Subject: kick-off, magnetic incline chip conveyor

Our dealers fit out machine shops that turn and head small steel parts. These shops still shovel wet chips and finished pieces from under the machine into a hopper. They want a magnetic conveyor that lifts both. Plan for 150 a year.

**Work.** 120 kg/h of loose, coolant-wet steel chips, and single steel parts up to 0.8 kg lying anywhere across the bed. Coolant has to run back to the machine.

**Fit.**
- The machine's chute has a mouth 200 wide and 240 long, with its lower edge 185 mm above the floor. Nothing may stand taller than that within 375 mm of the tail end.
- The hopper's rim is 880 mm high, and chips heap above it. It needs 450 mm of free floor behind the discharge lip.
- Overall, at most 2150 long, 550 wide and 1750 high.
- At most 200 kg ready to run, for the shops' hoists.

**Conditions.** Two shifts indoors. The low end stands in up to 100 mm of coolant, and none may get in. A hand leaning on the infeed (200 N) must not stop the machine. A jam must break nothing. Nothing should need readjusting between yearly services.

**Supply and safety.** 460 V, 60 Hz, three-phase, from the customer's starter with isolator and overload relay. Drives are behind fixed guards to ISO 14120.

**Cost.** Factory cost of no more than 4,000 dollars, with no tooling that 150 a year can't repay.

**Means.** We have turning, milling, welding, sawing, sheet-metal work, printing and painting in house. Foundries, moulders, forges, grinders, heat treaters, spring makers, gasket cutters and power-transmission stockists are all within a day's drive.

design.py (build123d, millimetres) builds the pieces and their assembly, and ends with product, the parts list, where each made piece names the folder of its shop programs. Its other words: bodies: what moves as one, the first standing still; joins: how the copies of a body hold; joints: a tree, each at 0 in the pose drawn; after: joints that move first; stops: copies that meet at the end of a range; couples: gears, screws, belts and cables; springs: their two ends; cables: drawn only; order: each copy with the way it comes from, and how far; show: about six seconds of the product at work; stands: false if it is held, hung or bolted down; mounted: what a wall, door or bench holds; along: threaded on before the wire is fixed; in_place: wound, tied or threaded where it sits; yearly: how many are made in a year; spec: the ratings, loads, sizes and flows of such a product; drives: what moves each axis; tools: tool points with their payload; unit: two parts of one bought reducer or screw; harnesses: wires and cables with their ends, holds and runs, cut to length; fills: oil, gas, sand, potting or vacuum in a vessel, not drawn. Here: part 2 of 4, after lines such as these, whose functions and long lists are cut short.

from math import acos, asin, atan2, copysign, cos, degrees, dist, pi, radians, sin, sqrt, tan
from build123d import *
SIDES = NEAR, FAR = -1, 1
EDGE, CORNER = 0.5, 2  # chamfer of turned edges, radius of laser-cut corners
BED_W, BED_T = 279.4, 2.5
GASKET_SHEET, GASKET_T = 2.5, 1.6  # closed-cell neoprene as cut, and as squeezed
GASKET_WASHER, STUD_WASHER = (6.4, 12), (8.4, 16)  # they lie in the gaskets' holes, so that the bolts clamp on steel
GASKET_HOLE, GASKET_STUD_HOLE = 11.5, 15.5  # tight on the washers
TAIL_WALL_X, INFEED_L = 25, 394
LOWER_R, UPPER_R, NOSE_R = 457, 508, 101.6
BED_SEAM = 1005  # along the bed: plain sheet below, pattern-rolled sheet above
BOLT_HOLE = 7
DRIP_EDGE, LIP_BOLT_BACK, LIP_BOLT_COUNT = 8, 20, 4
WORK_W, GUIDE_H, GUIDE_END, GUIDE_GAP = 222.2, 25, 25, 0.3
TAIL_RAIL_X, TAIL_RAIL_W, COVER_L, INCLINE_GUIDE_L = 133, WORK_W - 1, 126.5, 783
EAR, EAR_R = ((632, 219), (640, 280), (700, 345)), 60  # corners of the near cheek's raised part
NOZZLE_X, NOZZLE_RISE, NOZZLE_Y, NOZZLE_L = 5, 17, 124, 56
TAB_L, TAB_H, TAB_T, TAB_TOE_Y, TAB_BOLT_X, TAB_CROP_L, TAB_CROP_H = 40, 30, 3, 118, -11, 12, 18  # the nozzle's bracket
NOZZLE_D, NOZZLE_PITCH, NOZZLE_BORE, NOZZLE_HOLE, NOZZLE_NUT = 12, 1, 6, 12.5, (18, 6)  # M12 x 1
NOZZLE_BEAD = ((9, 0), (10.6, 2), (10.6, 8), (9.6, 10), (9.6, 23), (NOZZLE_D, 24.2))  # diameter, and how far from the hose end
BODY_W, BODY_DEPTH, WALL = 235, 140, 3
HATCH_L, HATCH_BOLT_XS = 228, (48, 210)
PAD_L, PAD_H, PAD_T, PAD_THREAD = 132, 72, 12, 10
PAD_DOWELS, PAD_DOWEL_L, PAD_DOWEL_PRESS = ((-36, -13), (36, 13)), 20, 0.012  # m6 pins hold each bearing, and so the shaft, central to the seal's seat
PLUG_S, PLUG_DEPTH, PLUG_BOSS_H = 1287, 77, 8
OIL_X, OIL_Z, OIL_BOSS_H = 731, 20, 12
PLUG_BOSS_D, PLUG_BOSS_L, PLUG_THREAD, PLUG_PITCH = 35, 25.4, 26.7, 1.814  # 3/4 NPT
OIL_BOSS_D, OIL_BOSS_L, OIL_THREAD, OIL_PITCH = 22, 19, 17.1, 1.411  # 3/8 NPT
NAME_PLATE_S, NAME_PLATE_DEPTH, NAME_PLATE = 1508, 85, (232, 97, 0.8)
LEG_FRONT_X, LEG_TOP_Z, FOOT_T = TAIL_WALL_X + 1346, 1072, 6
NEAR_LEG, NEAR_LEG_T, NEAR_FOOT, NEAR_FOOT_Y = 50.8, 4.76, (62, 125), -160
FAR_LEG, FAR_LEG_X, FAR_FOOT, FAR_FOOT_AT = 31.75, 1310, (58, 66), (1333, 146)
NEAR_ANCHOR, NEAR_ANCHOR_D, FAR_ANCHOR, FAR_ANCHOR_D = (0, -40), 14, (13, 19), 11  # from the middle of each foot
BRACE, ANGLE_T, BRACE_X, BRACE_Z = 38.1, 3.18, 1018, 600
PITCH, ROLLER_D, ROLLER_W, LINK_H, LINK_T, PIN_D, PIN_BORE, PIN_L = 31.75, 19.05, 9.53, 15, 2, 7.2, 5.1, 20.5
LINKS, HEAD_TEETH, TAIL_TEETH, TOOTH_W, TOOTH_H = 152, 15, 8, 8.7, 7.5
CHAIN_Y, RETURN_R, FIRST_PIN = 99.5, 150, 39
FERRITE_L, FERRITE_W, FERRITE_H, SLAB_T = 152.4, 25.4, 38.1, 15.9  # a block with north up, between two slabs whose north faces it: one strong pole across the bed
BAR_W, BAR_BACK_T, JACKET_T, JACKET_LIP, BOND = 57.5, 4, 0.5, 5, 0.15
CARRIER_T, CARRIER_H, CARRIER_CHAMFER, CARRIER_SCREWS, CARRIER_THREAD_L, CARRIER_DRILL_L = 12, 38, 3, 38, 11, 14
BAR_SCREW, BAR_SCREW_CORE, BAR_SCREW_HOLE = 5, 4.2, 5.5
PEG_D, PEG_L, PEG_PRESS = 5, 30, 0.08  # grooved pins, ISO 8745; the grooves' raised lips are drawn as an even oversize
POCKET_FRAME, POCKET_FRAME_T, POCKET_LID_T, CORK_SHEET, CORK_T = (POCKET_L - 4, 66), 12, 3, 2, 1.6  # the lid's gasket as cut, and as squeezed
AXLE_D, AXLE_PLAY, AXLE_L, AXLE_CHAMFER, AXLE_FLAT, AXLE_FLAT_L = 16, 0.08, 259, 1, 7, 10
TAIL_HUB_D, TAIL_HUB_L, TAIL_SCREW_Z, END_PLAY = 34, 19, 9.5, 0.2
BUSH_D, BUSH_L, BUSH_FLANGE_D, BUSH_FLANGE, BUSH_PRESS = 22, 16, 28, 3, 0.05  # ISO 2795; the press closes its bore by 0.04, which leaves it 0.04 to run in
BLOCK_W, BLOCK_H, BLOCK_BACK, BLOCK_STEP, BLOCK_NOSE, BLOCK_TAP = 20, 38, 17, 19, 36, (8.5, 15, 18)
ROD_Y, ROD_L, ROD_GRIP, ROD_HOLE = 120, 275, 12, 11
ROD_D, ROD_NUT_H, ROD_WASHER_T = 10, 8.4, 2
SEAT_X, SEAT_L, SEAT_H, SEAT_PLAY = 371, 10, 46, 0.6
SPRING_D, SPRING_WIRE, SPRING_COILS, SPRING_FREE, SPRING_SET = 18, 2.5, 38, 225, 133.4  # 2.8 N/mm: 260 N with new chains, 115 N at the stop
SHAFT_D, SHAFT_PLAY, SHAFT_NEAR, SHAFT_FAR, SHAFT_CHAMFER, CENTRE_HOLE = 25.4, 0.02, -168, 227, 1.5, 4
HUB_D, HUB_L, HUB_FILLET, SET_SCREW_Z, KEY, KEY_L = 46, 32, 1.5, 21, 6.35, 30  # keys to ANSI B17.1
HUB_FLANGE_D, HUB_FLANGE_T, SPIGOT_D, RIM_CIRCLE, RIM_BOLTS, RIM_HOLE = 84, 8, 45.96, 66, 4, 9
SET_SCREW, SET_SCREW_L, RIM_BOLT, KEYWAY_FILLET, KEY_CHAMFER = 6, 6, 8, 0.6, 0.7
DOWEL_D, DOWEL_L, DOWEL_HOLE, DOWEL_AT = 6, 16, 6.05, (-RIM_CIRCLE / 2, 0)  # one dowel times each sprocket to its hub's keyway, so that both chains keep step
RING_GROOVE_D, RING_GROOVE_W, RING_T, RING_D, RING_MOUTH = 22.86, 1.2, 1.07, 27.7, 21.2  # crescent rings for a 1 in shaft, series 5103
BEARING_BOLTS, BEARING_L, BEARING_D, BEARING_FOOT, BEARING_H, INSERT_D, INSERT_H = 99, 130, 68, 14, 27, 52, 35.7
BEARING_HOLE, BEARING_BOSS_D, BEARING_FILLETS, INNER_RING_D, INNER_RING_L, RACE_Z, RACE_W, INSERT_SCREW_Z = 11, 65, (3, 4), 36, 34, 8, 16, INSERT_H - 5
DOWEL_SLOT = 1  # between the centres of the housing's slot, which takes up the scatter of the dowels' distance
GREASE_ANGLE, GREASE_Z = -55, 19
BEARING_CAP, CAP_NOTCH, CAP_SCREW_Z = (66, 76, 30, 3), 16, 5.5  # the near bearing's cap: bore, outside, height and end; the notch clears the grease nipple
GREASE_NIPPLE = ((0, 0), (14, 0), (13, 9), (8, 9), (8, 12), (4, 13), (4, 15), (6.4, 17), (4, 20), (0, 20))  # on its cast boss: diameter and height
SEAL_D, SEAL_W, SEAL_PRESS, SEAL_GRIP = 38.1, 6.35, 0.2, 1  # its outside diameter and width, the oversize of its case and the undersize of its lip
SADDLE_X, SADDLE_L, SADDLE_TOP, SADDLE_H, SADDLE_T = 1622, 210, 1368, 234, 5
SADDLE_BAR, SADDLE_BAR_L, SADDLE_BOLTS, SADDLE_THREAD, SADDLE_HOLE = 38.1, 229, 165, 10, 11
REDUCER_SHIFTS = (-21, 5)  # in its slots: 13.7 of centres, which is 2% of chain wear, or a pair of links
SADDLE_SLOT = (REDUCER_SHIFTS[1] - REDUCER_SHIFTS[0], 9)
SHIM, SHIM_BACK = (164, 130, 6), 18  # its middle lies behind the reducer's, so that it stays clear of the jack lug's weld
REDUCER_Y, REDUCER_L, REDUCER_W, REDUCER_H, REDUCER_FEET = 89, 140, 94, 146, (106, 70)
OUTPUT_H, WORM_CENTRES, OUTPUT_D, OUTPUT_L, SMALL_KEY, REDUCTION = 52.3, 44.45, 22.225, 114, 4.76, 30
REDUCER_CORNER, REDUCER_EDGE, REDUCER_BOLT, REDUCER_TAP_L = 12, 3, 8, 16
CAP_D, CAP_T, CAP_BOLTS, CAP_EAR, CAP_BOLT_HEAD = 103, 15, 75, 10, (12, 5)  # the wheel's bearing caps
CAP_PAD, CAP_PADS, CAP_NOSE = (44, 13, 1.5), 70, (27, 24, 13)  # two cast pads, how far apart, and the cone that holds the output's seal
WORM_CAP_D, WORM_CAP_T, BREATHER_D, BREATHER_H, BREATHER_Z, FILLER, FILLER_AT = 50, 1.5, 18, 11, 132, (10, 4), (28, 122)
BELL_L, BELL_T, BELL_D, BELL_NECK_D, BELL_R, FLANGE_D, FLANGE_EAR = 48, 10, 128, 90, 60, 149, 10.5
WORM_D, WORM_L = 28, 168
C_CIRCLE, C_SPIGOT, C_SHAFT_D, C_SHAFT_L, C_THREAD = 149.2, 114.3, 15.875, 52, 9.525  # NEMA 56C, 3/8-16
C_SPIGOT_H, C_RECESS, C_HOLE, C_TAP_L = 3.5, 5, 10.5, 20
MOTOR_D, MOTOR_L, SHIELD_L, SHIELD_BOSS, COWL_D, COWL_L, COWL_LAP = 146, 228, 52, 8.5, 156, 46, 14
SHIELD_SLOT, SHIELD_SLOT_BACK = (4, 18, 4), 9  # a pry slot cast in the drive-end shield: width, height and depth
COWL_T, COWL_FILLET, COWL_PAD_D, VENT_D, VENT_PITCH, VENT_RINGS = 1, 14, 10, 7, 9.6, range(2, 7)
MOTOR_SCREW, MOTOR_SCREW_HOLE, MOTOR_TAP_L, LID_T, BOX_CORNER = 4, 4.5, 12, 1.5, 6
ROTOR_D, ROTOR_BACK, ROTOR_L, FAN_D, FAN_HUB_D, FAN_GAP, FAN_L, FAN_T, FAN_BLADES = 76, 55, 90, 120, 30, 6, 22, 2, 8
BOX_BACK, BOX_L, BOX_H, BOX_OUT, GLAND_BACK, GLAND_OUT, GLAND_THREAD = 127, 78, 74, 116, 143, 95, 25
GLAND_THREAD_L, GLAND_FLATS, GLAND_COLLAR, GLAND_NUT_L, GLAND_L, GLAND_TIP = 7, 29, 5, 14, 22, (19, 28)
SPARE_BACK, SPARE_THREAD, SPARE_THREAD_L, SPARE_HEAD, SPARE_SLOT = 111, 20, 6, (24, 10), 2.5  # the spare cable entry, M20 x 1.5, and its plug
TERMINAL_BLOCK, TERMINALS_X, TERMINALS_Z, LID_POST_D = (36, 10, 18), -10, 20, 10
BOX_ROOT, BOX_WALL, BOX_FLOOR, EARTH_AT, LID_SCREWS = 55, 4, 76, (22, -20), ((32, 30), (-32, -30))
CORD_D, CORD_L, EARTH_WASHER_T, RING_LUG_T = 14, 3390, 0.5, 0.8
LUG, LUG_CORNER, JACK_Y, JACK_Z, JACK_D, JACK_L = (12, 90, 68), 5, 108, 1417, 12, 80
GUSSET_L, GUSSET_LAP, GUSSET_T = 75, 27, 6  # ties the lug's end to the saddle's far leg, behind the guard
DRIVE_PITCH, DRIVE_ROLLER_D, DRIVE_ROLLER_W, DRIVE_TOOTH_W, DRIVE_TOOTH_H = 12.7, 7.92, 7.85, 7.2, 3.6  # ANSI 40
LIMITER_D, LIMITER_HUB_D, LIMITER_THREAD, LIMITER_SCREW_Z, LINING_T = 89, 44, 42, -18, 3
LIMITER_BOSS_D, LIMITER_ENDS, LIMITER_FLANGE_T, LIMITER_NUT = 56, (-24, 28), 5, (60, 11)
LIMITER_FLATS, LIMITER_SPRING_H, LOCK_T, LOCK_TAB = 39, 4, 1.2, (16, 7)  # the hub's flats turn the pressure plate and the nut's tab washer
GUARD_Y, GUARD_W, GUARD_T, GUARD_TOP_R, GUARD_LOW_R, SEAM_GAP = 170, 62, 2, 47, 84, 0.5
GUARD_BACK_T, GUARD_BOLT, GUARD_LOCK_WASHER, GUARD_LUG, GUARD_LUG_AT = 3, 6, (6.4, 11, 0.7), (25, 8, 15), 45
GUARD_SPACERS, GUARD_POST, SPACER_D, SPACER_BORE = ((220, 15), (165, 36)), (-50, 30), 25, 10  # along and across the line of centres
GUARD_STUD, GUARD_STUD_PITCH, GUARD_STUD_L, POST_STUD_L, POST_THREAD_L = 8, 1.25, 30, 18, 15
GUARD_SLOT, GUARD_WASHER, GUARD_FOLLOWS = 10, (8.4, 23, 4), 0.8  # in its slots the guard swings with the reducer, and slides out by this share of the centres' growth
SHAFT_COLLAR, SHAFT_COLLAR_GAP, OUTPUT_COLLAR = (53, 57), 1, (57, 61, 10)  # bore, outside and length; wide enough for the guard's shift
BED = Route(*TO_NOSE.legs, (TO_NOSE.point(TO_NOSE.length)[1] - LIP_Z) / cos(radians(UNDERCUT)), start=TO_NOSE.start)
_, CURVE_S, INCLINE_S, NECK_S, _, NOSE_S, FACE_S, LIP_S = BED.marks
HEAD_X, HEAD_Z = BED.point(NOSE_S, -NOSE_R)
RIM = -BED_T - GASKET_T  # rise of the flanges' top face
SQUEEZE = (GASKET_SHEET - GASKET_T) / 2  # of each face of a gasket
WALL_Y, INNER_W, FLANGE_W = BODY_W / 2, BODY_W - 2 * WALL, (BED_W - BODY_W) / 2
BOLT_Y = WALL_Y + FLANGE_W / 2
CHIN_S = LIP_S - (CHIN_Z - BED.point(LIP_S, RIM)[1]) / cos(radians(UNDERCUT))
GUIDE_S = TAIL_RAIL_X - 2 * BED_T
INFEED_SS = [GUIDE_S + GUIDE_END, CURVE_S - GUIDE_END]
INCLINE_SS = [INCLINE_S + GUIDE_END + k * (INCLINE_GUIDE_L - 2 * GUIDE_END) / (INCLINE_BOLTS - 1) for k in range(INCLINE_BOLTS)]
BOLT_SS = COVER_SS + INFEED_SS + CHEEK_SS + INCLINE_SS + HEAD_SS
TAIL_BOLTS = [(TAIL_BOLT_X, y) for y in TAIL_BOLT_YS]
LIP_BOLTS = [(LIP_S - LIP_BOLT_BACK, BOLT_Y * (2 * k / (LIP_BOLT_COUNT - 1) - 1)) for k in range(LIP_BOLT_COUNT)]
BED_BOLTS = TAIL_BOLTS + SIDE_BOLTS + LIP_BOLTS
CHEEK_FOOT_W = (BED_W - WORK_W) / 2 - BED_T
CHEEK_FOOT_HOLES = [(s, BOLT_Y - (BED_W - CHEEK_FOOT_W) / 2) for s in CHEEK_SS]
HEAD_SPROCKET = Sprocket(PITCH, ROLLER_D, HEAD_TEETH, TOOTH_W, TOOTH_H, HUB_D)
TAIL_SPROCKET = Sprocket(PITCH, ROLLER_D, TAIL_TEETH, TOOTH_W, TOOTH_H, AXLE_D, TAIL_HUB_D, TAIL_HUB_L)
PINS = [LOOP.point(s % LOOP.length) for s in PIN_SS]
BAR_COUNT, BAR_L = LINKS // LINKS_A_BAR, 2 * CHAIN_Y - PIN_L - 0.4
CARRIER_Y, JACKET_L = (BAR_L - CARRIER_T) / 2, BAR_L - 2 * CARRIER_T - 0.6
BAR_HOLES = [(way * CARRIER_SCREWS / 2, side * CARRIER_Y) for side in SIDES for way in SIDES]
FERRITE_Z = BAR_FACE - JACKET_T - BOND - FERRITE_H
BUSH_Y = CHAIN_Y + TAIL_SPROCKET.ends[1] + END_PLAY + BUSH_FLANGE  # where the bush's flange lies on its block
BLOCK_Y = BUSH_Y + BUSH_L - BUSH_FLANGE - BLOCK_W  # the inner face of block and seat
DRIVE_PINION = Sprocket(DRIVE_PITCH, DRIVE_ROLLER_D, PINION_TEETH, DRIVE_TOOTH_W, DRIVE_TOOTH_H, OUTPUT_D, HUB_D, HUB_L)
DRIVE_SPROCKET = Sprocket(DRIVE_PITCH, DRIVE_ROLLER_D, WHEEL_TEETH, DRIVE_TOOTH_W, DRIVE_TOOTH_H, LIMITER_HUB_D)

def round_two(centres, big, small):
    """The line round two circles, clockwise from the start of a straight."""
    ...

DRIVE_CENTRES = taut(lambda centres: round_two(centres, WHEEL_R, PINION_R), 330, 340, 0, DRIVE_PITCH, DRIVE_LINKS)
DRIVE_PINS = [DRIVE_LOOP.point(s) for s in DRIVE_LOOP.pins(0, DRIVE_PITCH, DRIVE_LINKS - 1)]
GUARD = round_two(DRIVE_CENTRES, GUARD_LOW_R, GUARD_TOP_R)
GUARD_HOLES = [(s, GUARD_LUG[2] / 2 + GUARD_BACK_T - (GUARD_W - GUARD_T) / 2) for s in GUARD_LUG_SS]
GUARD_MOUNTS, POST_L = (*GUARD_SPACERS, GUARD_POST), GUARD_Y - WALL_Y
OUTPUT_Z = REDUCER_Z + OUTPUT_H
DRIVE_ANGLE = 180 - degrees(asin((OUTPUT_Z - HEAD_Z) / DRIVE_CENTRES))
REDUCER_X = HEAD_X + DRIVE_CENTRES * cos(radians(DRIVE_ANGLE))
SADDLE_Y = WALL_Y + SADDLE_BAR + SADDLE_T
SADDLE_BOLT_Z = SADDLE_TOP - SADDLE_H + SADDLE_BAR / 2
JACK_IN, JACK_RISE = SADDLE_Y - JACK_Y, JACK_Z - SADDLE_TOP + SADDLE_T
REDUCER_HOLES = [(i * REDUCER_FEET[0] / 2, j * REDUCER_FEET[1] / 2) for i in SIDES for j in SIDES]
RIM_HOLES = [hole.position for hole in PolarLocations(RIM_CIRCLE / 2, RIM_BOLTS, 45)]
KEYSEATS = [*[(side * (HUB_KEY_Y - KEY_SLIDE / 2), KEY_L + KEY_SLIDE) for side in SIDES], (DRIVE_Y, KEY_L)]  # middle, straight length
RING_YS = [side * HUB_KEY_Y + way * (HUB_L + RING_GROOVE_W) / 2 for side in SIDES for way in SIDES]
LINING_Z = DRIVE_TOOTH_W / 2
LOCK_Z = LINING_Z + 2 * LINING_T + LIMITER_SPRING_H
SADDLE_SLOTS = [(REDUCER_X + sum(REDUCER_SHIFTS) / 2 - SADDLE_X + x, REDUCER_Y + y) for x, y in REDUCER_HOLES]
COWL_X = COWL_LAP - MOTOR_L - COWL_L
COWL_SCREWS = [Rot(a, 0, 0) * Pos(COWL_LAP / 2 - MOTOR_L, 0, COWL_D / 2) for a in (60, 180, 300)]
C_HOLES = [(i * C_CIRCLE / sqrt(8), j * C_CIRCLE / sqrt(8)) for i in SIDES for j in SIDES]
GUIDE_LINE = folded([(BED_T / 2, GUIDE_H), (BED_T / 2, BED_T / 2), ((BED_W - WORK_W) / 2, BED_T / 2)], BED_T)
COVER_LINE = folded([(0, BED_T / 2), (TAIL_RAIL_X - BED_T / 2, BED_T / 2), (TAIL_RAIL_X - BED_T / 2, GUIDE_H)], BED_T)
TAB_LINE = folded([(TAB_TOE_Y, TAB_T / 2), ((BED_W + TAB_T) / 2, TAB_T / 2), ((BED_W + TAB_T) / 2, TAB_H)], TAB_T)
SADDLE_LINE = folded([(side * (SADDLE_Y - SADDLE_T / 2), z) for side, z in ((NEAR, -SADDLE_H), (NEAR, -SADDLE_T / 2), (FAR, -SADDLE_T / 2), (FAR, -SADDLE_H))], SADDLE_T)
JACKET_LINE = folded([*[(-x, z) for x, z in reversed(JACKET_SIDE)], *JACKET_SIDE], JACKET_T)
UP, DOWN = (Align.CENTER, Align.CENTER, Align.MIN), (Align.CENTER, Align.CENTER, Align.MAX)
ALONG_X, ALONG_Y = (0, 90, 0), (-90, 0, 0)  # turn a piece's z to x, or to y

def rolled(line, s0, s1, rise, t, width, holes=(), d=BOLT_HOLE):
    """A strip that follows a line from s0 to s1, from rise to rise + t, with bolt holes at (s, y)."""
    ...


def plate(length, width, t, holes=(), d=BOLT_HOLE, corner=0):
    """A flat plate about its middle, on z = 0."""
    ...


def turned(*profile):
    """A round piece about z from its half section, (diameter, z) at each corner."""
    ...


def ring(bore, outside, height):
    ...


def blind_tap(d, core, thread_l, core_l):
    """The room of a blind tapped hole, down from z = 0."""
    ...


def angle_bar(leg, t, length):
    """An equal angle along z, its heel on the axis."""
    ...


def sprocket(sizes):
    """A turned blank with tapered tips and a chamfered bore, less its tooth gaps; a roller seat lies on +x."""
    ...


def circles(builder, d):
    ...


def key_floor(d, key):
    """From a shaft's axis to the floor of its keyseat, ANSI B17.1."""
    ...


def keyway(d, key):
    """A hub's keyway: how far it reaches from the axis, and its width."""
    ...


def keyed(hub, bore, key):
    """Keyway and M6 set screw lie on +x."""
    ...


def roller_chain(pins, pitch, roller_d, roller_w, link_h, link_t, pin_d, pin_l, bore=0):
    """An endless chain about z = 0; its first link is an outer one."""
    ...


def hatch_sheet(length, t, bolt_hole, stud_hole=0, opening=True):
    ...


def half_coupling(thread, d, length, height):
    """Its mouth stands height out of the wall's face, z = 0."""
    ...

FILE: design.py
def make_plug_boss():
    return half_coupling(PLUG_THREAD, PLUG_BOSS_D, PLUG_BOSS_L, PLUG_BOSS_H)


def make_oil_boss():
    return half_coupling(OIL_THREAD, OIL_BOSS_D, OIL_BOSS_L, OIL_BOSS_H)


def make_name_plate():
    return plate(*NAME_PLATE, corner=CORNER)


# ---------------------------------------------------------------- stand

def make_near_leg():
    return angle_bar(NEAR_LEG, NEAR_LEG_T, LEG_TOP_Z - FOOT_T)


def make_far_leg():
    return angle_bar(FAR_LEG, ANGLE_T, LEG_TOP_Z - FOOT_T)


def make_near_foot():
    return plate(*NEAR_FOOT, FOOT_T, [NEAR_ANCHOR], NEAR_ANCHOR_D, CORNER)


def make_far_foot():
    return plate(*FAR_FOOT, FOOT_T, [FAR_ANCHOR], FAR_ANCHOR_D, CORNER)


def make_near_brace():
    return angle_bar(BRACE, ANGLE_T, LEG_FRONT_X - NEAR_LEG - BRACE_X)


def make_far_brace():
    return angle_bar(BRACE, ANGLE_T, FAR_LEG_X - BRACE_X)


def make_leg_tie():
    return angle_bar(BRACE, ANGLE_T, BODY_W + FAR_LEG - ANGLE_T)


# ---------------------------------------------------------------- bed, guides and gaskets

def make_lower_bed():
    return rolled(BED, 0, BED_SEAM, -BED_T, BED_T, BED_W, BED_BOLTS)


def make_upper_bed():
    """One sheet of pattern-rolled stock, dimpled from edge to edge and down to the lip, so that wet work doesn't cling and coolant runs back.
    It is butt welded to the lower bed and ground flush. The dimples come with the stock: the sheet is drawn smooth, over their tops"""
    return rolled(BED, BED_SEAM, LIP_S, -BED_T, BED_T, BED_W, BED_BOLTS)


def gasket(s0, s1, width, holes):
    return rolled(BED, s0, s1, RIM - SQUEEZE, GASKET_SHEET, width, holes, GASKET_HOLE)


def make_side_gasket():
    return gasket(TAIL_WALL_X, CHIN_S, FLANGE_W, [(s, 0) for s in BOLT_SS])


def make_tail_gasket():
    return gasket(0, TAIL_WALL_X, BED_W, TAIL_BOLTS)


def make_lip_gasket():
    return gasket(CHIN_S, LIP_S - DRIP_EDGE, BED_W, LIP_BOLTS)


def make_nose_washer():
    """A gasket washer as its bolt bows it to the nose; the bed's top face lies on z = 0"""
    with BuildPart() as washer:
        with BuildSketch(Plane.XZ):
            with Locations((0, -NOSE_R)):
                Circle(NOSE_R - BED_T)
                Circle(NOSE_R + RIM, mode=Mode.SUBTRACT)
        extrude(amount=FLANGE_W / 2, both=True)
        with Locations((0, 0, 2 * RIM)):
            add(ring(*GASKET_WASHER, -2 * RIM), mode=Mode.INTERSECT)
    return washer.part


def make_hatch_gasket():
    return hatch_sheet(HATCH_L, GASKET_SHEET, GASKET_HOLE, GASKET_STUD_HOLE)


def make_hatch():
    return hatch_sheet(HATCH_L, BED_T, BOLT_HOLE, BOLT_HOLE, opening=False)


def guide(s0, s1, bolts):
    """A bent angle about its middle, its working face on y = 0."""
    with BuildPart() as rail:
        extrude(Plane.YZ * GUIDE_LINE.band(-BED_T / 2, BED_T / 2), amount=(s1 - s0) / 2 - GUIDE_GAP, both=True)
        with Locations(*[(s - (s0 + s1) / 2, BOLT_Y - WORK_W / 2) for s in bolts]):
            Hole(BOLT_HOLE / 2)
    return rail.part


def make_infeed_guide():
    return guide(GUIDE_S, CURVE_S, INFEED_SS)


def make_incline_guide():
    return guide(INCLINE_S, INCLINE_S + INCLINE_GUIDE_L, INCLINE_SS)


def make_cheek_foot():
    return rolled(BED, CURVE_S, INCLINE_S, 0, BED_T, CHEEK_FOOT_W, CHEEK_FOOT_HOLES)


def make_far_cheek():
    with BuildPart() as cheek:
        with BuildSketch():
            with BuildLine():
                add(BED.edges(CURVE_S, INCLINE_S, 0))
                Polyline(BED.point(INCLINE_S), BED.point(INCLINE_S, GUIDE_H), BED.point(CURVE_S, GUIDE_H), BED.point(CURVE_S))
            make_face()
        extrude(amount=BED_T / 2, both=True)
    return cheek.part


def make_near_cheek():
    with BuildPart() as cheek:
        with BuildSketch():
            with BuildLine():
                add(BED.edges(CURVE_S, INCLINE_S, 0))
                for s in (CURVE_S, INCLINE_S):
                    Line(BED.point(s), BED.point(s, GUIDE_H))
                TangentArc(BED.point(CURVE_S, GUIDE_H), EAR[0], tangent=(1, 0))
                FilletPolyline(*EAR, BED.point(INCLINE_S, GUIDE_H), radius=EAR_R)
            make_face()
        extrude(amount=BED_T / 2, both=True)
    return cheek.part


def make_tail_cover():
    """The tail rail, on a foot that shields the bed behind the infeed."""
    with BuildPart() as cover:
        extrude(Plane.XZ * COVER_LINE.band(-BED_T / 2, BED_T / 2), amount=TAIL_RAIL_W / 2, both=True)
        Box(COVER_L, BED_W, BED_T, align=(Align.MIN, Align.CENTER, Align.MIN))
        with Locations(*[(s, y) for s, y in BED_BOLTS if s < GUIDE_S]):
            Hole(BOLT_HOLE / 2)
    return cover.part


def make_nozzle_tab():
    """A bent angle whose foot shares a bed bolt."""
    with BuildPart() as tab:
        extrude(Plane.YZ * TAB_LINE.band(-TAB_T / 2, TAB_T / 2), amount=TAB_L / 2, both=True)
        with BuildSketch(Plane.XZ):
            with Locations((-TAB_L / 2, TAB_H)):
                Polygon((0, 0), (0, -TAB_CROP_H), (TAB_CROP_L, 0), align=None)
        extrude(amount=-BED_W, mode=Mode.SUBTRACT)
        with Locations((TAB_BOLT_X, BOLT_Y)):
            Hole(BOLT_HOLE / 2)
        with Locations(Pos(NOZZLE_X, BED_W / 2, NOZZLE_RISE) * Rot(*ALONG_Y)):
            Hole(NOZZLE_HOLE / 2)
    return tab.part


def make_nozzle():
    """Two nuts clamp it in its tab."""
    return turned((NOZZLE_BORE, 0), (NOZZLE_BORE, NOZZLE_L), *[(d, NOZZLE_L - back) for d, back in NOZZLE_BEAD], (NOZZLE_D, 0))


# ---------------------------------------------------------------- chains and magnet bars

def make_magnet_chain():
    return roller_chain(PINS, PITCH, ROLLER_D, ROLLER_W, LINK_H, LINK_T, PIN_D, PIN_L, PIN_BORE)


def make_bar_back():
    """Leads the flux from under the block back to the slabs."""
    return plate(BAR_W, BAR_L, BAR_BACK_T, BAR_HOLES, BAR_SCREW_HOLE)


def make_bar_carrier():
    """Closes a bar's end; two pegs in its reamed holes enter the hollow pins of one link. Its chamfers lead it in between the rails."""
    with BuildPart() as carrier:
        Box(BAR_W, CARRIER_T, CARRIER_H, align=UP)
        chamfer(carrier.faces().sort_by(Axis.Y)[-1].edges(), CARRIER_CHAMFER)
        with Locations(*[Pos(way * PITCH / 2, 0, -FERRITE_Z) * Rot(*ALONG_Y) for way in SIDES]):
            Hole(PEG_D / 2)
        with GridLocations(CARRIER_SCREWS, 0, 2, 1):
            Cylinder(BAR_SCREW / 2, CARRIER_THREAD_L, align=UP, mode=Mode.SUBTRACT)  # tapped M5
            Cylinder(BAR_SCREW_CORE / 2, CARRIER_DRILL_L, align=UP, mode=Mode.SUBTRACT)
    return carrier.part


def grooved_pin(d, length, grooves):
    """Its grooved end stands on z = 0."""
    with BuildPart() as pin:
        Cylinder(d / 2, length, align=UP)
        Cylinder((d + PEG_PRESS) / 2, grooves, align=UP)
        ends = pin.edges().filter_by(GeomType.CIRCLE).sort_by(Axis.Z)
        chamfer([ends[0], ends[-1]], EDGE)
    return pin.part


def make_bar_peg():
    return grooved_pin(PEG_D, PEG_L, CARRIER_T)


def make_ferrite_block():
    return plate(FERRITE_W, FERRITE_L, FERRITE_H)


def make_ferrite_slab():
    return plate(SLAB_T, FERRITE_L, FERRITE_H)


def make_bar_jacket():
    """Slides on from the end; its lips reach under the back, so that the blocks are captive."""
    with BuildPart() as jacket:
        extrude(Plane.XZ * JACKET_LINE.band(-JACKET_T / 2, JACKET_T / 2), amount=JACKET_L / 2, both=True)
    return jacket.part


# ---------------------------------------------------------------- tail and take-up

def make_tail_axle():
    """Turns with its sprockets, whose set screws bear on two flats in line."""
    with BuildPart() as axle:
        Cylinder((AXLE_D - AXLE_PLAY) / 2, AXLE_L)
        chamfer(axle.edges().filter_by(GeomType.CIRCLE), AXLE_CHAMFER)
        with Locations(*[(AXLE_FLAT + AXLE_D / 2, 0, side * (CHAIN_Y + TAIL_SCREW_Z)) for side in SIDES]):
            Box(AXLE_D, AXLE_D, AXLE_FLAT_L, mode=Mode.SUBTRACT)
    return axle.part


def make_tail_sprocket():
    with BuildPart() as wheel:
        add(sprocket(TAIL_SPROCKET))
        with Locations((0, 0, TAIL_SCREW_Z)):
            Cylinder(SET_SCREW / 2, TAIL_HUB_D, rotation=ALONG_X, align=UP, mode=Mode.SUBTRACT)  # tapped M6
    return wheel.part


def make_tail_bush():
    length = BUSH_L - BUSH_FLANGE
    return turned((AXLE_D, -BUSH_FLANGE), (BUSH_FLANGE_D, -BUSH_FLANGE), (BUSH_FLANGE_D, 0),
                  (BUSH_D + BUSH_PRESS, 0), (BUSH_D + BUSH_PRESS, length - 2 * EDGE), (BUSH_D - EDGE, length), (AXLE_D, length))


def make_take_up_block():
    """On the rod's axis. It carries the axle's bush, and is stepped for the sprocket's hub."""
    with BuildPart() as block:
        with Locations((-BLOCK_BACK, BLOCK_Y - ROD_Y)):
            Box(BLOCK_BACK + BLOCK_NOSE, BLOCK_W, BLOCK_H, align=(Align.MIN, Align.MIN, Align.CENTER))
            Box(BLOCK_BACK + BLOCK_STEP, BUSH_Y - BLOCK_Y, BLOCK_H, align=(Align.MIN, Align.MIN, Align.CENTER), mode=Mode.SUBTRACT)
        Cylinder(BUSH_D / 2, 2 * BLOCK_W, rotation=ALONG_Y, mode=Mode.SUBTRACT)
        chamfer(circles(block, BUSH_D).sort_by(Axis.Y)[0], EDGE)
        with Locations(Pos(BLOCK_NOSE, 0) * Rot(*ALONG_X)):
            add(blind_tap(ROD_D, *BLOCK_TAP), mode=Mode.SUBTRACT)
    return block.part


def spring_seat_blank():
    with BuildPart() as blank:
        with BuildSketch(Plane.YZ):
            Rectangle(2 * (BLOCK_Y + BLOCK_W - ROD_Y), BLOCK_H)
            with Locations((WALL_Y - ROD_Y, 0)):
                Rectangle(POCKET_FRAME_T - SEAT_PLAY, SEAT_H, align=(Align.MIN, Align.CENTER))
        extrude(amount=SEAT_L)
    return blank.part


def make_spring_seat():
    """On the rod's axis. Its ears lie in the frame's notches, between wall and lid."""
    with BuildPart() as seat:
        add(spring_seat_blank())
        Cylinder(ROD_HOLE / 2, SEAT_L, rotation=ALONG_X, align=UP, mode=Mode.SUBTRACT)
    return seat.part


def make_take_up_spring():
    return ring(SPRING_D - 2 * SPRING_WIRE, SPRING_D, SPRING_SET)


# ---------------------------------------------------------------- head shaft

def make_head_shaft():
    """z is the conveyor's y."""
    with BuildPart() as shaft:
        with Locations((0, 0, SHAFT_NEAR)):
            Cylinder((SHAFT_D - SHAFT_PLAY) / 2, SHAFT_FAR - SHAFT_NEAR, align=UP)
        chamfer(shaft.edges().filter_by(GeomType.CIRCLE), SHAFT_CHAMFER)
        with Locations(Pos(0, 0, SHAFT_NEAR), Pos(0, 0, SHAFT_FAR) * Rot(180, 0, 0)):
            Cone(CENTRE_HOLE * tan(radians(30)), 0, CENTRE_HOLE, align=UP, mode=Mode.SUBTRACT)
        with Locations(*[(0, 0, y - RING_GROOVE_W / 2) for y in RING_YS]):
            add(ring(RING_GROOVE_D, SHAFT_D + 1, RING_GROOVE_W), mode=Mode.SUBTRACT)
        with BuildSketch(Plane.YZ.offset(key_floor(SHAFT_D, KEY))):
            for y, length in KEYSEATS:
                with Locations((0, y)):
                    SlotCenterToCenter(length, KEY, rotation=90)
        extrude(amount=KEY, mode=Mode.SUBTRACT)
    return shaft.part


def make_circlip():
    """A crescent that is pushed into its groove from the side; its mouth is on -x"""
    with BuildPart() as clip:
        with BuildSketch():
            with Locations((EDGE, 0)):
                Circle(RING_D / 2)
            Circle(RING_GROOVE_D / 2, mode=Mode.SUBTRACT)
            Rectangle(RING_D, RING_MOUTH, align=(Align.MAX, Align.CENTER), mode=Mode.SUBTRACT)
        extrude(amount=RING_T / 2, both=True)
    return clip.part


def make_head_sprocket():
    with BuildPart() as wheel:
        add(sprocket(HEAD_SPROCKET))
        with Locations(*RIM_HOLES):
            Hole(RIM_HOLE / 2)
        with Locations(DOWEL_AT):
            Hole(DOWEL_HOLE / 2)
    return wheel.part


def make_timing_dowel():
    return grooved_pin(DOWEL_D, DOWEL_L, DOWEL_L / 2)


def make_head_hub():
    """The sprocket sits on its spigot, about z = 0, and is bolted to its flange"""
    with BuildPart() as hub:
        Cylinder(SPIGOT_D / 2, TOOTH_W)
        with Locations((0, 0, TOOTH_W / 2)):
            Cylinder(HUB_FLANGE_D / 2, HUB_FLANGE_T, align=UP)
            Cylinder(HUB_D / 2, HUB_L - TOOTH_W, align=UP)
        Hole(SHAFT_D / 2)
        fillet(circles(hub, HUB_D).sort_by(Axis.Z)[0], HUB_FILLET)
        ends = hub.edges().filter_by(GeomType.CIRCLE).group_by(Axis.Z)
        chamfer([*ends[0], *ends[-1], *circles(hub, HUB_FLANGE_D)], EDGE)
        with Locations(*RIM_HOLES):
            Hole(RIM_BOLT / 2)  # tapped M8
        with Locations(DOWEL_AT):
            Hole(DOWEL_D / 2)
    return keyed(hub.part, SHAFT_D, KEY)


def square_key(size, length):
    with BuildPart() as key:
        Box(size, size, length, align=(Align.MIN, Align.CENTER, Align.CENTER))
        chamfer(key.edges().filter_by(Axis.Z), KEY_CHAMFER)
    return key.part


def make_bearing_housing():
    """Its back gets a reamed hole for one dowel, and for the other a slot that points at the hole, in a jig that centres in the insert's bore, so that spares fit too"""
    wing = round_two(BEARING_BOLTS / 2, BEARING_D / 2, (BEARING_L - BEARING_BOLTS) / 2)
    with BuildPart() as housing:
        with BuildSketch():
            with PolarLocations(0, 2):
                add(Face(Wire(wing.edges(0, wing.length, 0))))
            with GridLocations(BEARING_BOLTS, 0, 2, 1):
                Circle(BEARING_HOLE / 2, mode=Mode.SUBTRACT)
        extrude(amount=BEARING_FOOT)
        fillet(housing.faces().sort_by(Axis.Z)[-1].outer_wire().edges(), BEARING_FILLETS[0])
        Cylinder(BEARING_BOSS_D / 2, BEARING_H, align=UP)
        fillet(housing.edges().sort_by(Axis.Z)[-1], BEARING_FILLETS[1])
        Hole(INSERT_D / 2)
        with BuildSketch():
            hole, slot = PAD_DOWELS
            with Locations(hole):
                Circle(DOWEL_HOLE / 2)
            with Locations(slot):
                SlotCenterToCenter(DOWEL_SLOT, DOWEL_HOLE, rotation=degrees(atan2(slot[1] - hole[1], slot[0] - hole[0])))
        extrude(amount=PAD_DOWEL_L - PAD_T + 1, mode=Mode.SUBTRACT)
        with Locations(Rot(0, 0, GREASE_ANGLE) * Pos(INSERT_D / 2 + 1, 0, GREASE_Z) * Rot(*ALONG_X)):
            add(turned(*GREASE_NIPPLE))
    return housing.part


def make_bearing_insert():
    with BuildPart() as insert:
        with Locations((0, 0, INSERT_H)):
            Cylinder(INNER_RING_D / 2, INNER_RING_L, align=DOWN)
        with Locations((0, 0, RACE_Z)):
            Cylinder(INSERT_D / 2 - 0.05, RACE_W, align=UP)
        Hole(SHAFT_D / 2)
        with Locations((0, 0, INSERT_SCREW_Z)):
            Cylinder(SET_SCREW / 2, INNER_RING_D, rotation=ALONG_X, align=UP, mode=Mode.SUBTRACT)
    return insert.part


def make_bearing_cap():
    """Closes off the near bearing's inner ring and the shaft's end. Two set screws pinch it on the housing's boss, and stay in it when they are slackened"""
    bore, outside, height, end = BEARING_CAP
    with BuildPart() as cap:
        add(turned((bore, 0), (outside, 0), (outside, height), (0, height), (0, height - end), (bore, height - end)))
        with Locations(Rot(0, 0, GREASE_ANGLE)):
            Box(outside, CAP_NOTCH, BEARING_H - BEARING_FOOT, align=(Align.MIN, Align.CENTER, Align.MIN), mode=Mode.SUBTRACT)
        with Locations((0, 0, CAP_SCREW_Z)):
            Cylinder(SET_SCREW / 2, 2 * outside, rotation=ALONG_Y, mode=Mode.SUBTRACT)  # tapped M6
    return cap.part


def make_shaft_seal():
    return turned((SEAL_D + SEAL_PRESS, 0), (SEAL_D + SEAL_PRESS, SEAL_W), (SHAFT_D + 2, SEAL_W), (SHAFT_D - SEAL_GRIP, 1.5), (SHAFT_D + 3, 1),
                  (SHAFT_D + 5, SEAL_W - 1.5), (SEAL_D - 3, SEAL_W - 1.5), (SEAL_D - 3, 0))


# ---------------------------------------------------------------- drive

def make_saddle():
    with BuildPart() as saddle:
        extrude(Plane.YZ * SADDLE_LINE.band(-SADDLE_T / 2, SADDLE_T / 2), amount=SADDLE_L / 2, both=True)
        with BuildSketch():
            with Locations(*SADDLE_SLOTS):
                SlotCenterToCenter(*SADDLE_SLOT)
        extrude(amount=-SADDLE_T, mode=Mode.SUBTRACT)
        with Locations(*[(way * SADDLE_BOLTS / 2, 0, SADDLE_BOLT_Z - SADDLE_TOP) for way in SIDES]):
            Cylinder(SADDLE_HOLE / 2, 2 * SADDLE_Y, rotation=ALONG_Y, mode=Mode.SUBTRACT)
    return saddle.part


def make_shim_plate():
    return plate(*SHIM, [(x + SHIM_BACK, y) for x, y in REDUCER_HOLES], SADDLE_SLOT[1], CORNER)


def jack_lug_blank():
    with BuildPart() as blank:
        with BuildSketch(Plane.YZ) as outline:
            Rectangle(*LUG[1:], align=(Align.MAX, Align.MIN))
            fillet(outline.vertices().group_by(Axis.Y)[-1].sort_by(Axis.X)[0], LUG_CORNER)
        extrude(amount=LUG[0])
    return blank.part


def make_jack_lug():
    with BuildPart() as lug:
        add(jack_lug_blank())
        with Locations(Pos(LUG[0], -JACK_IN, JACK_RISE) * Rot(*ALONG_X)):
            Hole(JACK_D / 2)  # tapped M12
    return lug.part


def make_jack_gusset():
    """Lapped on the saddle's leg and welded all round, it takes the jack screw's moment in its own plane"""
    with BuildPart() as gusset:
        with BuildSketch() as outline:
            Polygon((-GUSSET_L, -GUSSET_LAP), (0, -GUSSET_LAP), (LUG[0], 0), (LUG[0], LUG[2]), (-GUSSET_T, LUG[2]), (-GUSSET_L, 0), align=None)
            fillet(outline.vertices().group_by(Axis.X)[0], LUG_CORNER)
        extrude(amount=GUSSET_T)
    return gusset.part


def eared_disc(d, ears, ear_r, t):
    """A cast disc on z = 0, with an ear blended in at each bolt."""
    with BuildPart() as disc:
        with BuildSketch() as outline:
            Circle(d / 2)
            with Locations(*ears):
                Circle(ear_r)
            fillet([corner for corner in outline.vertices() if abs(corner.Y) > 1 and abs(Vector(corner).length - d / 2) < 0.01], ear_r / 2)
        extrude(amount=t)
    return disc.part

def make_reducer_case():
    """Worm over wheel, about the middle of its base; the bell is a NEMA 56C input."""
    with BuildPart() as bell:
        with BuildSketch(Plane.XZ):
            with BuildLine():
                flank = RadiusArc((BELL_NECK_D / 2, BELL_L), (BELL_D / 2, BELL_T), BELL_R)
                Polyline(flank @ 1, (0, BELL_T), (0, BELL_L + REDUCER_CORNER), (BELL_NECK_D / 2, BELL_L + REDUCER_CORNER), flank @ 0)
            make_face()
        revolve(axis=Axis.Z)
        add(eared_disc(FLANGE_D, C_HOLES, FLANGE_EAR, BELL_T))
        with Locations(*C_HOLES):
            Cylinder(C_HOLE / 2, BELL_T, align=UP, mode=Mode.SUBTRACT)
    with BuildPart() as cap:
        add(eared_disc(CAP_D, GridLocations(CAP_BOLTS, CAP_BOLTS, 2, 2), CAP_EAR, CAP_T))
        fillet(cap.edges().group_by(Axis.Z)[-1], CORNER)
        with Locations((0, 0, CAP_T)):
            with GridLocations(CAP_BOLTS, CAP_BOLTS, 2, 2):
                add(hexagon(*CAP_BOLT_HEAD))
            with GridLocations(0, CAP_PADS, 1, 2):
                add(plate(*CAP_PAD, corner=REDUCER_EDGE))
    with BuildPart() as breather:
        Cylinder(BREATHER_D / 2, BREATHER_H, align=UP)
        fillet(breather.edges().sort_by(Axis.Z)[-1], BREATHER_D / 3)
    with BuildPart() as case:
        add(plate(REDUCER_L, REDUCER_W, REDUCER_H, corner=REDUCER_CORNER))
        fillet(case.edges().group_by(Axis.Z)[-1], REDUCER_EDGE)
        with Locations(*[Pos(0, 0, OUTPUT_H) * outward(side, REDUCER_W / 2) for side in SIDES]):
            add(cap.part)
        with Locations(Pos(0, 0, OUTPUT_H) * outward(FAR, REDUCER_W / 2 + CAP_T)):
            Cone(*CAP_NOSE, align=UP)
        with Locations(Pos(0, 0, BREATHER_Z) * outward(NEAR, REDUCER_W / 2)):
            add(breather.part)
        with Locations(Pos(REDUCER_L / 2, *FILLER_AT) * Rot(*ALONG_X)):
            add(hexagon(*FILLER))
        with Locations(Pos(-REDUCER_L / 2 - BELL_L, 0, OUTPUT_H + WORM_CENTRES) * Rot(*ALONG_X)):
            add(bell.part)
            Cylinder(WORM_CAP_D / 2, BELL_L + REDUCER_L + WORM_CAP_T, align=UP)
            Cylinder(C_SPIGOT / 2, C_RECESS, align=UP, mode=Mode.SUBTRACT)
            Cylinder(WORM_D / 2 + 0.05, WORM_L + 6.1, align=UP, mode=Mode.SUBTRACT)
        with Locations(Pos(0, 0, OUTPUT_H) * Rot(*ALONG_Y)):
            add(wheel_on_shaft(0.1), mode=Mode.SUBTRACT)
        with Locations(*REDUCER_HOLES):
            Cylinder(REDUCER_BOLT / 2, REDUCER_TAP_L, align=UP, mode=Mode.SUBTRACT)
    return case.part


def wheel_on_shaft(play=0):
    d, wheel, half = OUTPUT_D + play, 2 * WORM_CENTRES - WORM_D - 0.6 + 20 * play, 12 + play
    return turned((0, -45 - play), (d, -45 - play), (d, -half), (wheel, -half), (wheel, half), (d, half), (d, OUTPUT_L), (0, OUTPUT_L))


def make_reducer_output():
    with BuildPart() as output:
        add(wheel_on_shaft())
        with Locations((key_floor(OUTPUT_D, SMALL_KEY), 0, OUTPUT_L - HUB_L / 2)):
            add(square_key(SMALL_KEY, HUB_L), mode=Mode.SUBTRACT)
    return output.part


def make_reducer_worm():
    with BuildPart() as worm:
        add(turned((C_SHAFT_D, 6), (WORM_D, 6), (WORM_D, WORM_L + 6), (0, WORM_L + 6), (0, C_SHAFT_L + 2), (C_SHAFT_D, C_SHAFT_L + 2)))
        Box(key_floor(C_SHAFT_D, SMALL_KEY) + SMALL_KEY + 0.15, SMALL_KEY, C_SHAFT_L, align=(Align.MIN, Align.CENTER, Align.MIN), mode=Mode.SUBTRACT)
    return worm.part


def rotor(play=0):
    d, core, front, back, end = C_SHAFT_D + play, ROTOR_D + 6 * play, play - ROTOR_BACK, -ROTOR_BACK - ROTOR_L - play, -MOTOR_L - FAN_GAP - FAN_L
    return turned((0, C_SHAFT_L), (d, C_SHAFT_L), (d, front), (core, front), (core, back), (d, back), (d, end), (0, end))


def make_motor_case():
    """The NEMA 56C face lies on x = 0, the terminal box on +y."""
    with BuildPart() as case:
        with Locations(Rot(*ALONG_X)):
            add(turned((0, C_SPIGOT_H), (C_SPIGOT - 0.05, C_SPIGOT_H), (C_SPIGOT - 0.05, 0), (FLANGE_D, 0), (FLANGE_D, -SHIELD_L), (MOTOR_D, -SHIELD_L),
                       (MOTOR_D, -MOTOR_L), (0, -MOTOR_L)))
            with Locations(*C_HOLES):
                Cylinder(SHIELD_BOSS, SHIELD_L, align=DOWN)
                Cylinder(C_THREAD / 2, C_TAP_L, align=DOWN, mode=Mode.SUBTRACT)
            add(rotor(0.1), mode=Mode.SUBTRACT)
        with Locations(Pos(-SHIELD_SLOT_BACK, 0, 0) * inward(NEAR, FLANGE_D / 2)):
            Box(*SHIELD_SLOT, align=UP, mode=Mode.SUBTRACT)
        with Locations(*COWL_SCREWS):
            Cylinder(MOTOR_SCREW / 2, MOTOR_TAP_L, align=DOWN, mode=Mode.SUBTRACT)
        with Locations(Pos(-BOX_BACK, 0, 0) * Rot(*ALONG_Y)):
            with Locations((0, 0, BOX_ROOT)):
                add(plate(BOX_L, BOX_H, BOX_OUT - BOX_ROOT, corner=BOX_CORNER))
            with Locations((0, 0, BOX_FLOOR)):
                add(plate(BOX_L - 2 * BOX_WALL, BOX_H - 2 * BOX_WALL, BOX_OUT, corner=BOX_CORNER / 2), mode=Mode.SUBTRACT)
                with Locations((TERMINALS_X, -TERMINALS_Z)):
                    Box(*TERMINAL_BLOCK, align=(Align.CENTER, Align.MAX, Align.MIN))
                with Locations(*LID_SCREWS):
                    Cylinder(LID_POST_D / 2, BOX_OUT - BOX_FLOOR, align=UP)
            with Locations(*[(u, v, BOX_OUT) for u, v in LID_SCREWS], (*EARTH_AT, BOX_FLOOR)):
                Cylinder(MOTOR_SCREW / 2, MOTOR_TAP_L, align=DOWN, mode=Mode.SUBTRACT)
        with Locations((-GLAND_BACK, GLAND_OUT, -BOX_H / 2)):
            Cylinder(GLAND_THREAD / 2, BOX_WALL, align=UP, mode=Mode.SUBTRACT)
        with Locations((-SPARE_BACK, GLAND_OUT, -BOX_H / 2)):
            Cylinder(SPARE_THREAD / 2, BOX_WALL, align=UP, mode=Mode.SUBTRACT)
    return case.part


def make_motor_rotor():
    with BuildPart() as shaft:
        add(rotor())
        with Locations((key_floor(C_SHAFT_D, SMALL_KEY), 0, C_SHAFT_L - KEY_L / 2)):
            add(square_key(SMALL_KEY, KEY_L), mode=Mode.SUBTRACT)
        with Locations((0, 0, -MOTOR_L - FAN_GAP)):
            Cylinder(FAN_D / 2, FAN_T, align=DOWN)
            Cylinder(FAN_HUB_D / 2, FAN_L, align=DOWN)
            with PolarLocations(FAN_HUB_D / 2 - FAN_T, FAN_BLADES):
                Box((FAN_D - FAN_HUB_D) / 2, FAN_T, FAN_L - FAN_T, align=(Align.MIN, Align.CENTER, Align.MAX))
    return shaft.part


def make_motor_cowl():
    """Open toward +z, with rings of air holes in its floor and three pads that sit on the motor."""
    with BuildPart() as cowl:
        Cylinder(COWL_D / 2, COWL_L, align=UP)
        fillet(cowl.edges().sort_by(Axis.Z)[0], COWL_FILLET)
        offset(amount=-COWL_T, openings=cowl.faces().sort_by(Axis.Z)[-1])
        with BuildSketch():
            for k in VENT_RINGS:
                with PolarLocations(VENT_PITCH * k, 6 * k):
                    Circle(VENT_D / 2)
        extrude(amount=COWL_T, mode=Mode.SUBTRACT)
        with Locations(*[(Pos(COWL_X, 0, 0) * Rot(*ALONG_X)).inverse() * screw for screw in COWL_SCREWS]):
            Cylinder(COWL_PAD_D / 2, (COWL_D - MOTOR_D) / 2, align=DOWN)
            Cylinder(MOTOR_SCREW_HOLE / 2, COWL_D - MOTOR_D, mode=Mode.SUBTRACT)
    return cowl.part


def make_motor_lid():
    return plate(BOX_L, BOX_H, LID_T, LID_SCREWS, MOTOR_SCREW_HOLE, BOX_CORNER)


def make_cord_gland():
    with BuildPart() as gland:
        add(turned((0, -GLAND_THREAD_L), (GLAND_THREAD, -GLAND_THREAD_L), (GLAND_THREAD, GLAND_L), GLAND_TIP, (0, GLAND_TIP[1])))
        add(hexagon(GLAND_FLATS, GLAND_COLLAR))
        with Locations((0, 0, GLAND_L - GLAND_NUT_L)):
            add(hexagon(GLAND_FLATS, GLAND_NUT_L))
        Hole(CORD_D / 2)
    return gland.part


def make_blanking_plug():
    d, height = SPARE_HEAD
    with BuildPart() as plug:
        Cylinder(d / 2, height, align=UP)
        fillet(plug.edges().sort_by(Axis.Z)[-1], CORNER)
        add(shank(SPARE_THREAD, SPARE_THREAD_L))
        with Locations((0, 0, height)):
            Box(d, SPARE_SLOT, SPARE_SLOT, align=DOWN, mode=Mode.SUBTRACT)
    return plug.part


def make_drive_pinion():
    return keyed(sprocket(DRIVE_PINION), OUTPUT_D, SMALL_KEY)


def make_drive_sprocket():
    return sprocket(DRIVE_SPROCKET)


def make_drive_chain():
    return roller_chain(DRIVE_PINS, DRIVE_PITCH, DRIVE_ROLLER_D, DRIVE_ROLLER_W, 11.6, 1.5, 4, 16.5)


def make_limiter_hub():
    """About the middle of the sprocket, which two linings grip"""
    d, face, (first, last) = LIMITER_HUB_D - 0.05, -LINING_Z - LINING_T, LIMITER_ENDS
    with BuildPart() as hub:
        add(turned((SHAFT_D, first), (LIMITER_BOSS_D, first), (LIMITER_BOSS_D, face - LIMITER_FLANGE_T), (LIMITER_D, face - LIMITER_FLANGE_T), (LIMITER_D, face),
                   (d, face), (d, LOCK_Z - 1), (LIMITER_THREAD, LOCK_Z - 1), (LIMITER_THREAD, last), (SHAFT_D, last)))
        with Locations((0, 0, first)):
            Box(*keyway(SHAFT_D, KEY), last - first, align=(Align.MIN, Align.CENTER, Align.MIN), mode=Mode.SUBTRACT)
        with Locations(*[(0, side * (LIMITER_FLATS + LIMITER_HUB_D) / 2, LINING_Z) for side in SIDES]):
            Box(LIMITER_HUB_D, LIMITER_HUB_D, last, align=UP, mode=Mode.SUBTRACT)
        with Locations((0, 0, LIMITER_SCREW_Z)):
            Cylinder(SET_SCREW / 2, LIMITER_BOSS_D, rotation=ALONG_X, align=DOWN, mode=Mode.SUBTRACT)
    return hub.part


def make_limiter_lining():
    return ring(LIMITER_HUB_D + 0.2, LIMITER_D, LINING_T)


def flatted_ring(bore, outside, t):
    """Its bore has the two flats of the limiter's hub."""
    with BuildPart() as disc:
        with BuildSketch():
            Circle(bore / 2)
            Rectangle(bore, LIMITER_FLATS + 0.2, mode=Mode.INTERSECT)
        hole = extrude(amount=t, mode=Mode.PRIVATE)
        Cylinder(outside / 2, t, align=UP)
        add(hole, mode=Mode.SUBTRACT)
    return disc.part


def make_limiter_plate():
    return flatted_ring(LIMITER_HUB_D + 0.2, LIMITER_D, LINING_T)


def make_limiter_spring():  # a disc spring as fitted, with 6 kN
    return turned((84, 0), (84, 2.5), (52, LIMITER_SPRING_H), (LIMITER_HUB_D + 0.2, LIMITER_SPRING_H), (LIMITER_HUB_D + 0.2, 1.5), (78, 0))


def make_limiter_washer():
    """Its tab is folded up against a flat of the nut once the torque is set"""
    flats = LIMITER_NUT[0]
    with BuildPart() as washer:
        add(flatted_ring(LIMITER_HUB_D + 0.2, flats, LOCK_T))
        with Locations((0, flats / 2 + LOCK_T)):
            Box(LOCK_TAB[0], 4 * LOCK_T, LOCK_T, align=(Align.CENTER, Align.MAX, Align.MIN))
            Box(LOCK_TAB[0], LOCK_T, LOCK_TAB[1], align=(Align.CENTER, Align.MAX, Align.MIN))
    return washer.part


def make_limiter_nut():
    return nut(LIMITER_THREAD, *LIMITER_NUT)


def guard_sheet(rise):
    return Face(Wire(GUARD.edges(0, GUARD.length, rise)))


def guard_slot(u, v):
    """The middle and one end of the way that a fixed place takes across the guard's back as the reducer is shifted."""
    ends = []
    for shift in REDUCER_SHIFTS:
        centres = Vector(REDUCER_X + shift - HEAD_X, OUTPUT_Z - HEAD_Z)
        swing = degrees(atan2(centres.Y, centres.X)) - DRIVE_ANGLE
        ends.append(Vector(u, v).rotate(Axis.Z, -swing) - (GUARD_FOLLOWS * (centres.length - DRIVE_CENTRES), 0))
    return (ends[0] + ends[1]) / 2, ends[0]


def make_guard_back():
    with BuildPart() as back:
        with BuildSketch():
            add(guard_sheet(-GUARD_T - 0.5))
            SlotCenterPoint(*guard_slot(0, 0), SHAFT_D + 5, mode=Mode.SUBTRACT)
            with Locations((DRIVE_CENTRES, 0)):
                Circle(HUB_D / 2 + 4, mode=Mode.SUBTRACT)
            for mount in GUARD_MOUNTS:
                SlotCenterPoint(*guard_slot(*mount), GUARD_SLOT, mode=Mode.SUBTRACT)
        extrude(amount=-GUARD_BACK_T)
    return back.part


def make_guard_face():
    with BuildPart() as face:
        extrude(guard_sheet(0), amount=GUARD_T, dir=(0, 0, 1))
    return face.part


def make_guard_rim():
    """A rolled band, butt welded where the large end meets the straight. Its bolt holes are open toward the machine, so that it slides in under the bolts' heads."""
    with BuildPart() as rim:
        add(rolled(GUARD, 0, GUARD.length - SEAM_GAP, -GUARD_T, GUARD_T, GUARD_W - GUARD_T, GUARD_HOLES))
        with Locations(*[GUARD.stretch(0, GUARD.length).seat(s, y) for s, y in GUARD_HOLES]):
            Box(BOLT_HOLE, GUARD_W, 4 * GUARD_T, align=(Align.CENTER, Align.MAX, Align.CENTER), mode=Mode.SUBTRACT)
    return rim.part


def make_guard_lug():  # tapped M6
    return plate(GUARD_LUG[0], GUARD_LUG[2], GUARD_LUG[1], [(0, 0)], GUARD_BOLT)


def make_guard_spacer():
    return ring(SPACER_BORE, SPACER_D, GUARD_Y - SADDLE_Y)


def make_shaft_collar():
    """Reaches from the guard's back to the far bearing's housing, round the inner ring."""
    return ring(*SHAFT_COLLAR, GUARD_Y - WALL_Y - PAD_T - BEARING_H - SHAFT_COLLAR_GAP)


def make_output_collar():
    """Reaches from the guard's back over the reducer's nose."""
    return ring(*OUTPUT_COLLAR)


def make_guard_post():
    """Stands on the head's side, and holds the guard's low end on its M8 stud"""
    tip = POST_L + POST_STUD_L
    return turned((0, 0), (SPACER_D, 0), (SPACER_D, POST_L - EDGE), (SPACER_D - 2 * EDGE, POST_L), (GUARD_STUD, POST_L),
                  (GUARD_STUD, tip - EDGE), (GUARD_STUD - 2 * EDGE, tip), (0, tip))


# ---------------------------------------------------------------- fasteners and fittings

HEX_HEADS = {5: (8, 3.5), 6: (10, 4), 8: (13, 5.3), C_THREAD: (14.3, 6), 10: (16, 6.4), 12: (18, 7.5)}  # across flats, height
ROUND_HEADS = {4: (7.6, 2.2, 2.5), 5: (9.5, 2.75, 3), 6: (10.5, 3.3, 4)}  # diameter, height, socket
STUD_FLANGES = {6: (7.5, 0.8), 8: (9, 1)}  # diameter, height


def hexagon(flats, height):
    with BuildPart() as prism:
        with BuildSketch():
            RegularPolygon(flats / 2, 6, major_radius=False)
        extrude(amount=height)
    return prism.part


def shank(d, length):
    return turned((0, -length), (d - 1.2, -length), (d, 0.6 - length), (d, 0), (0, 0))


def hex_bolt(d, length):
    with BuildPart() as bolt:
        add(shank(d, length))
        add(hexagon(*HEX_HEADS[d]))
    return bolt.part
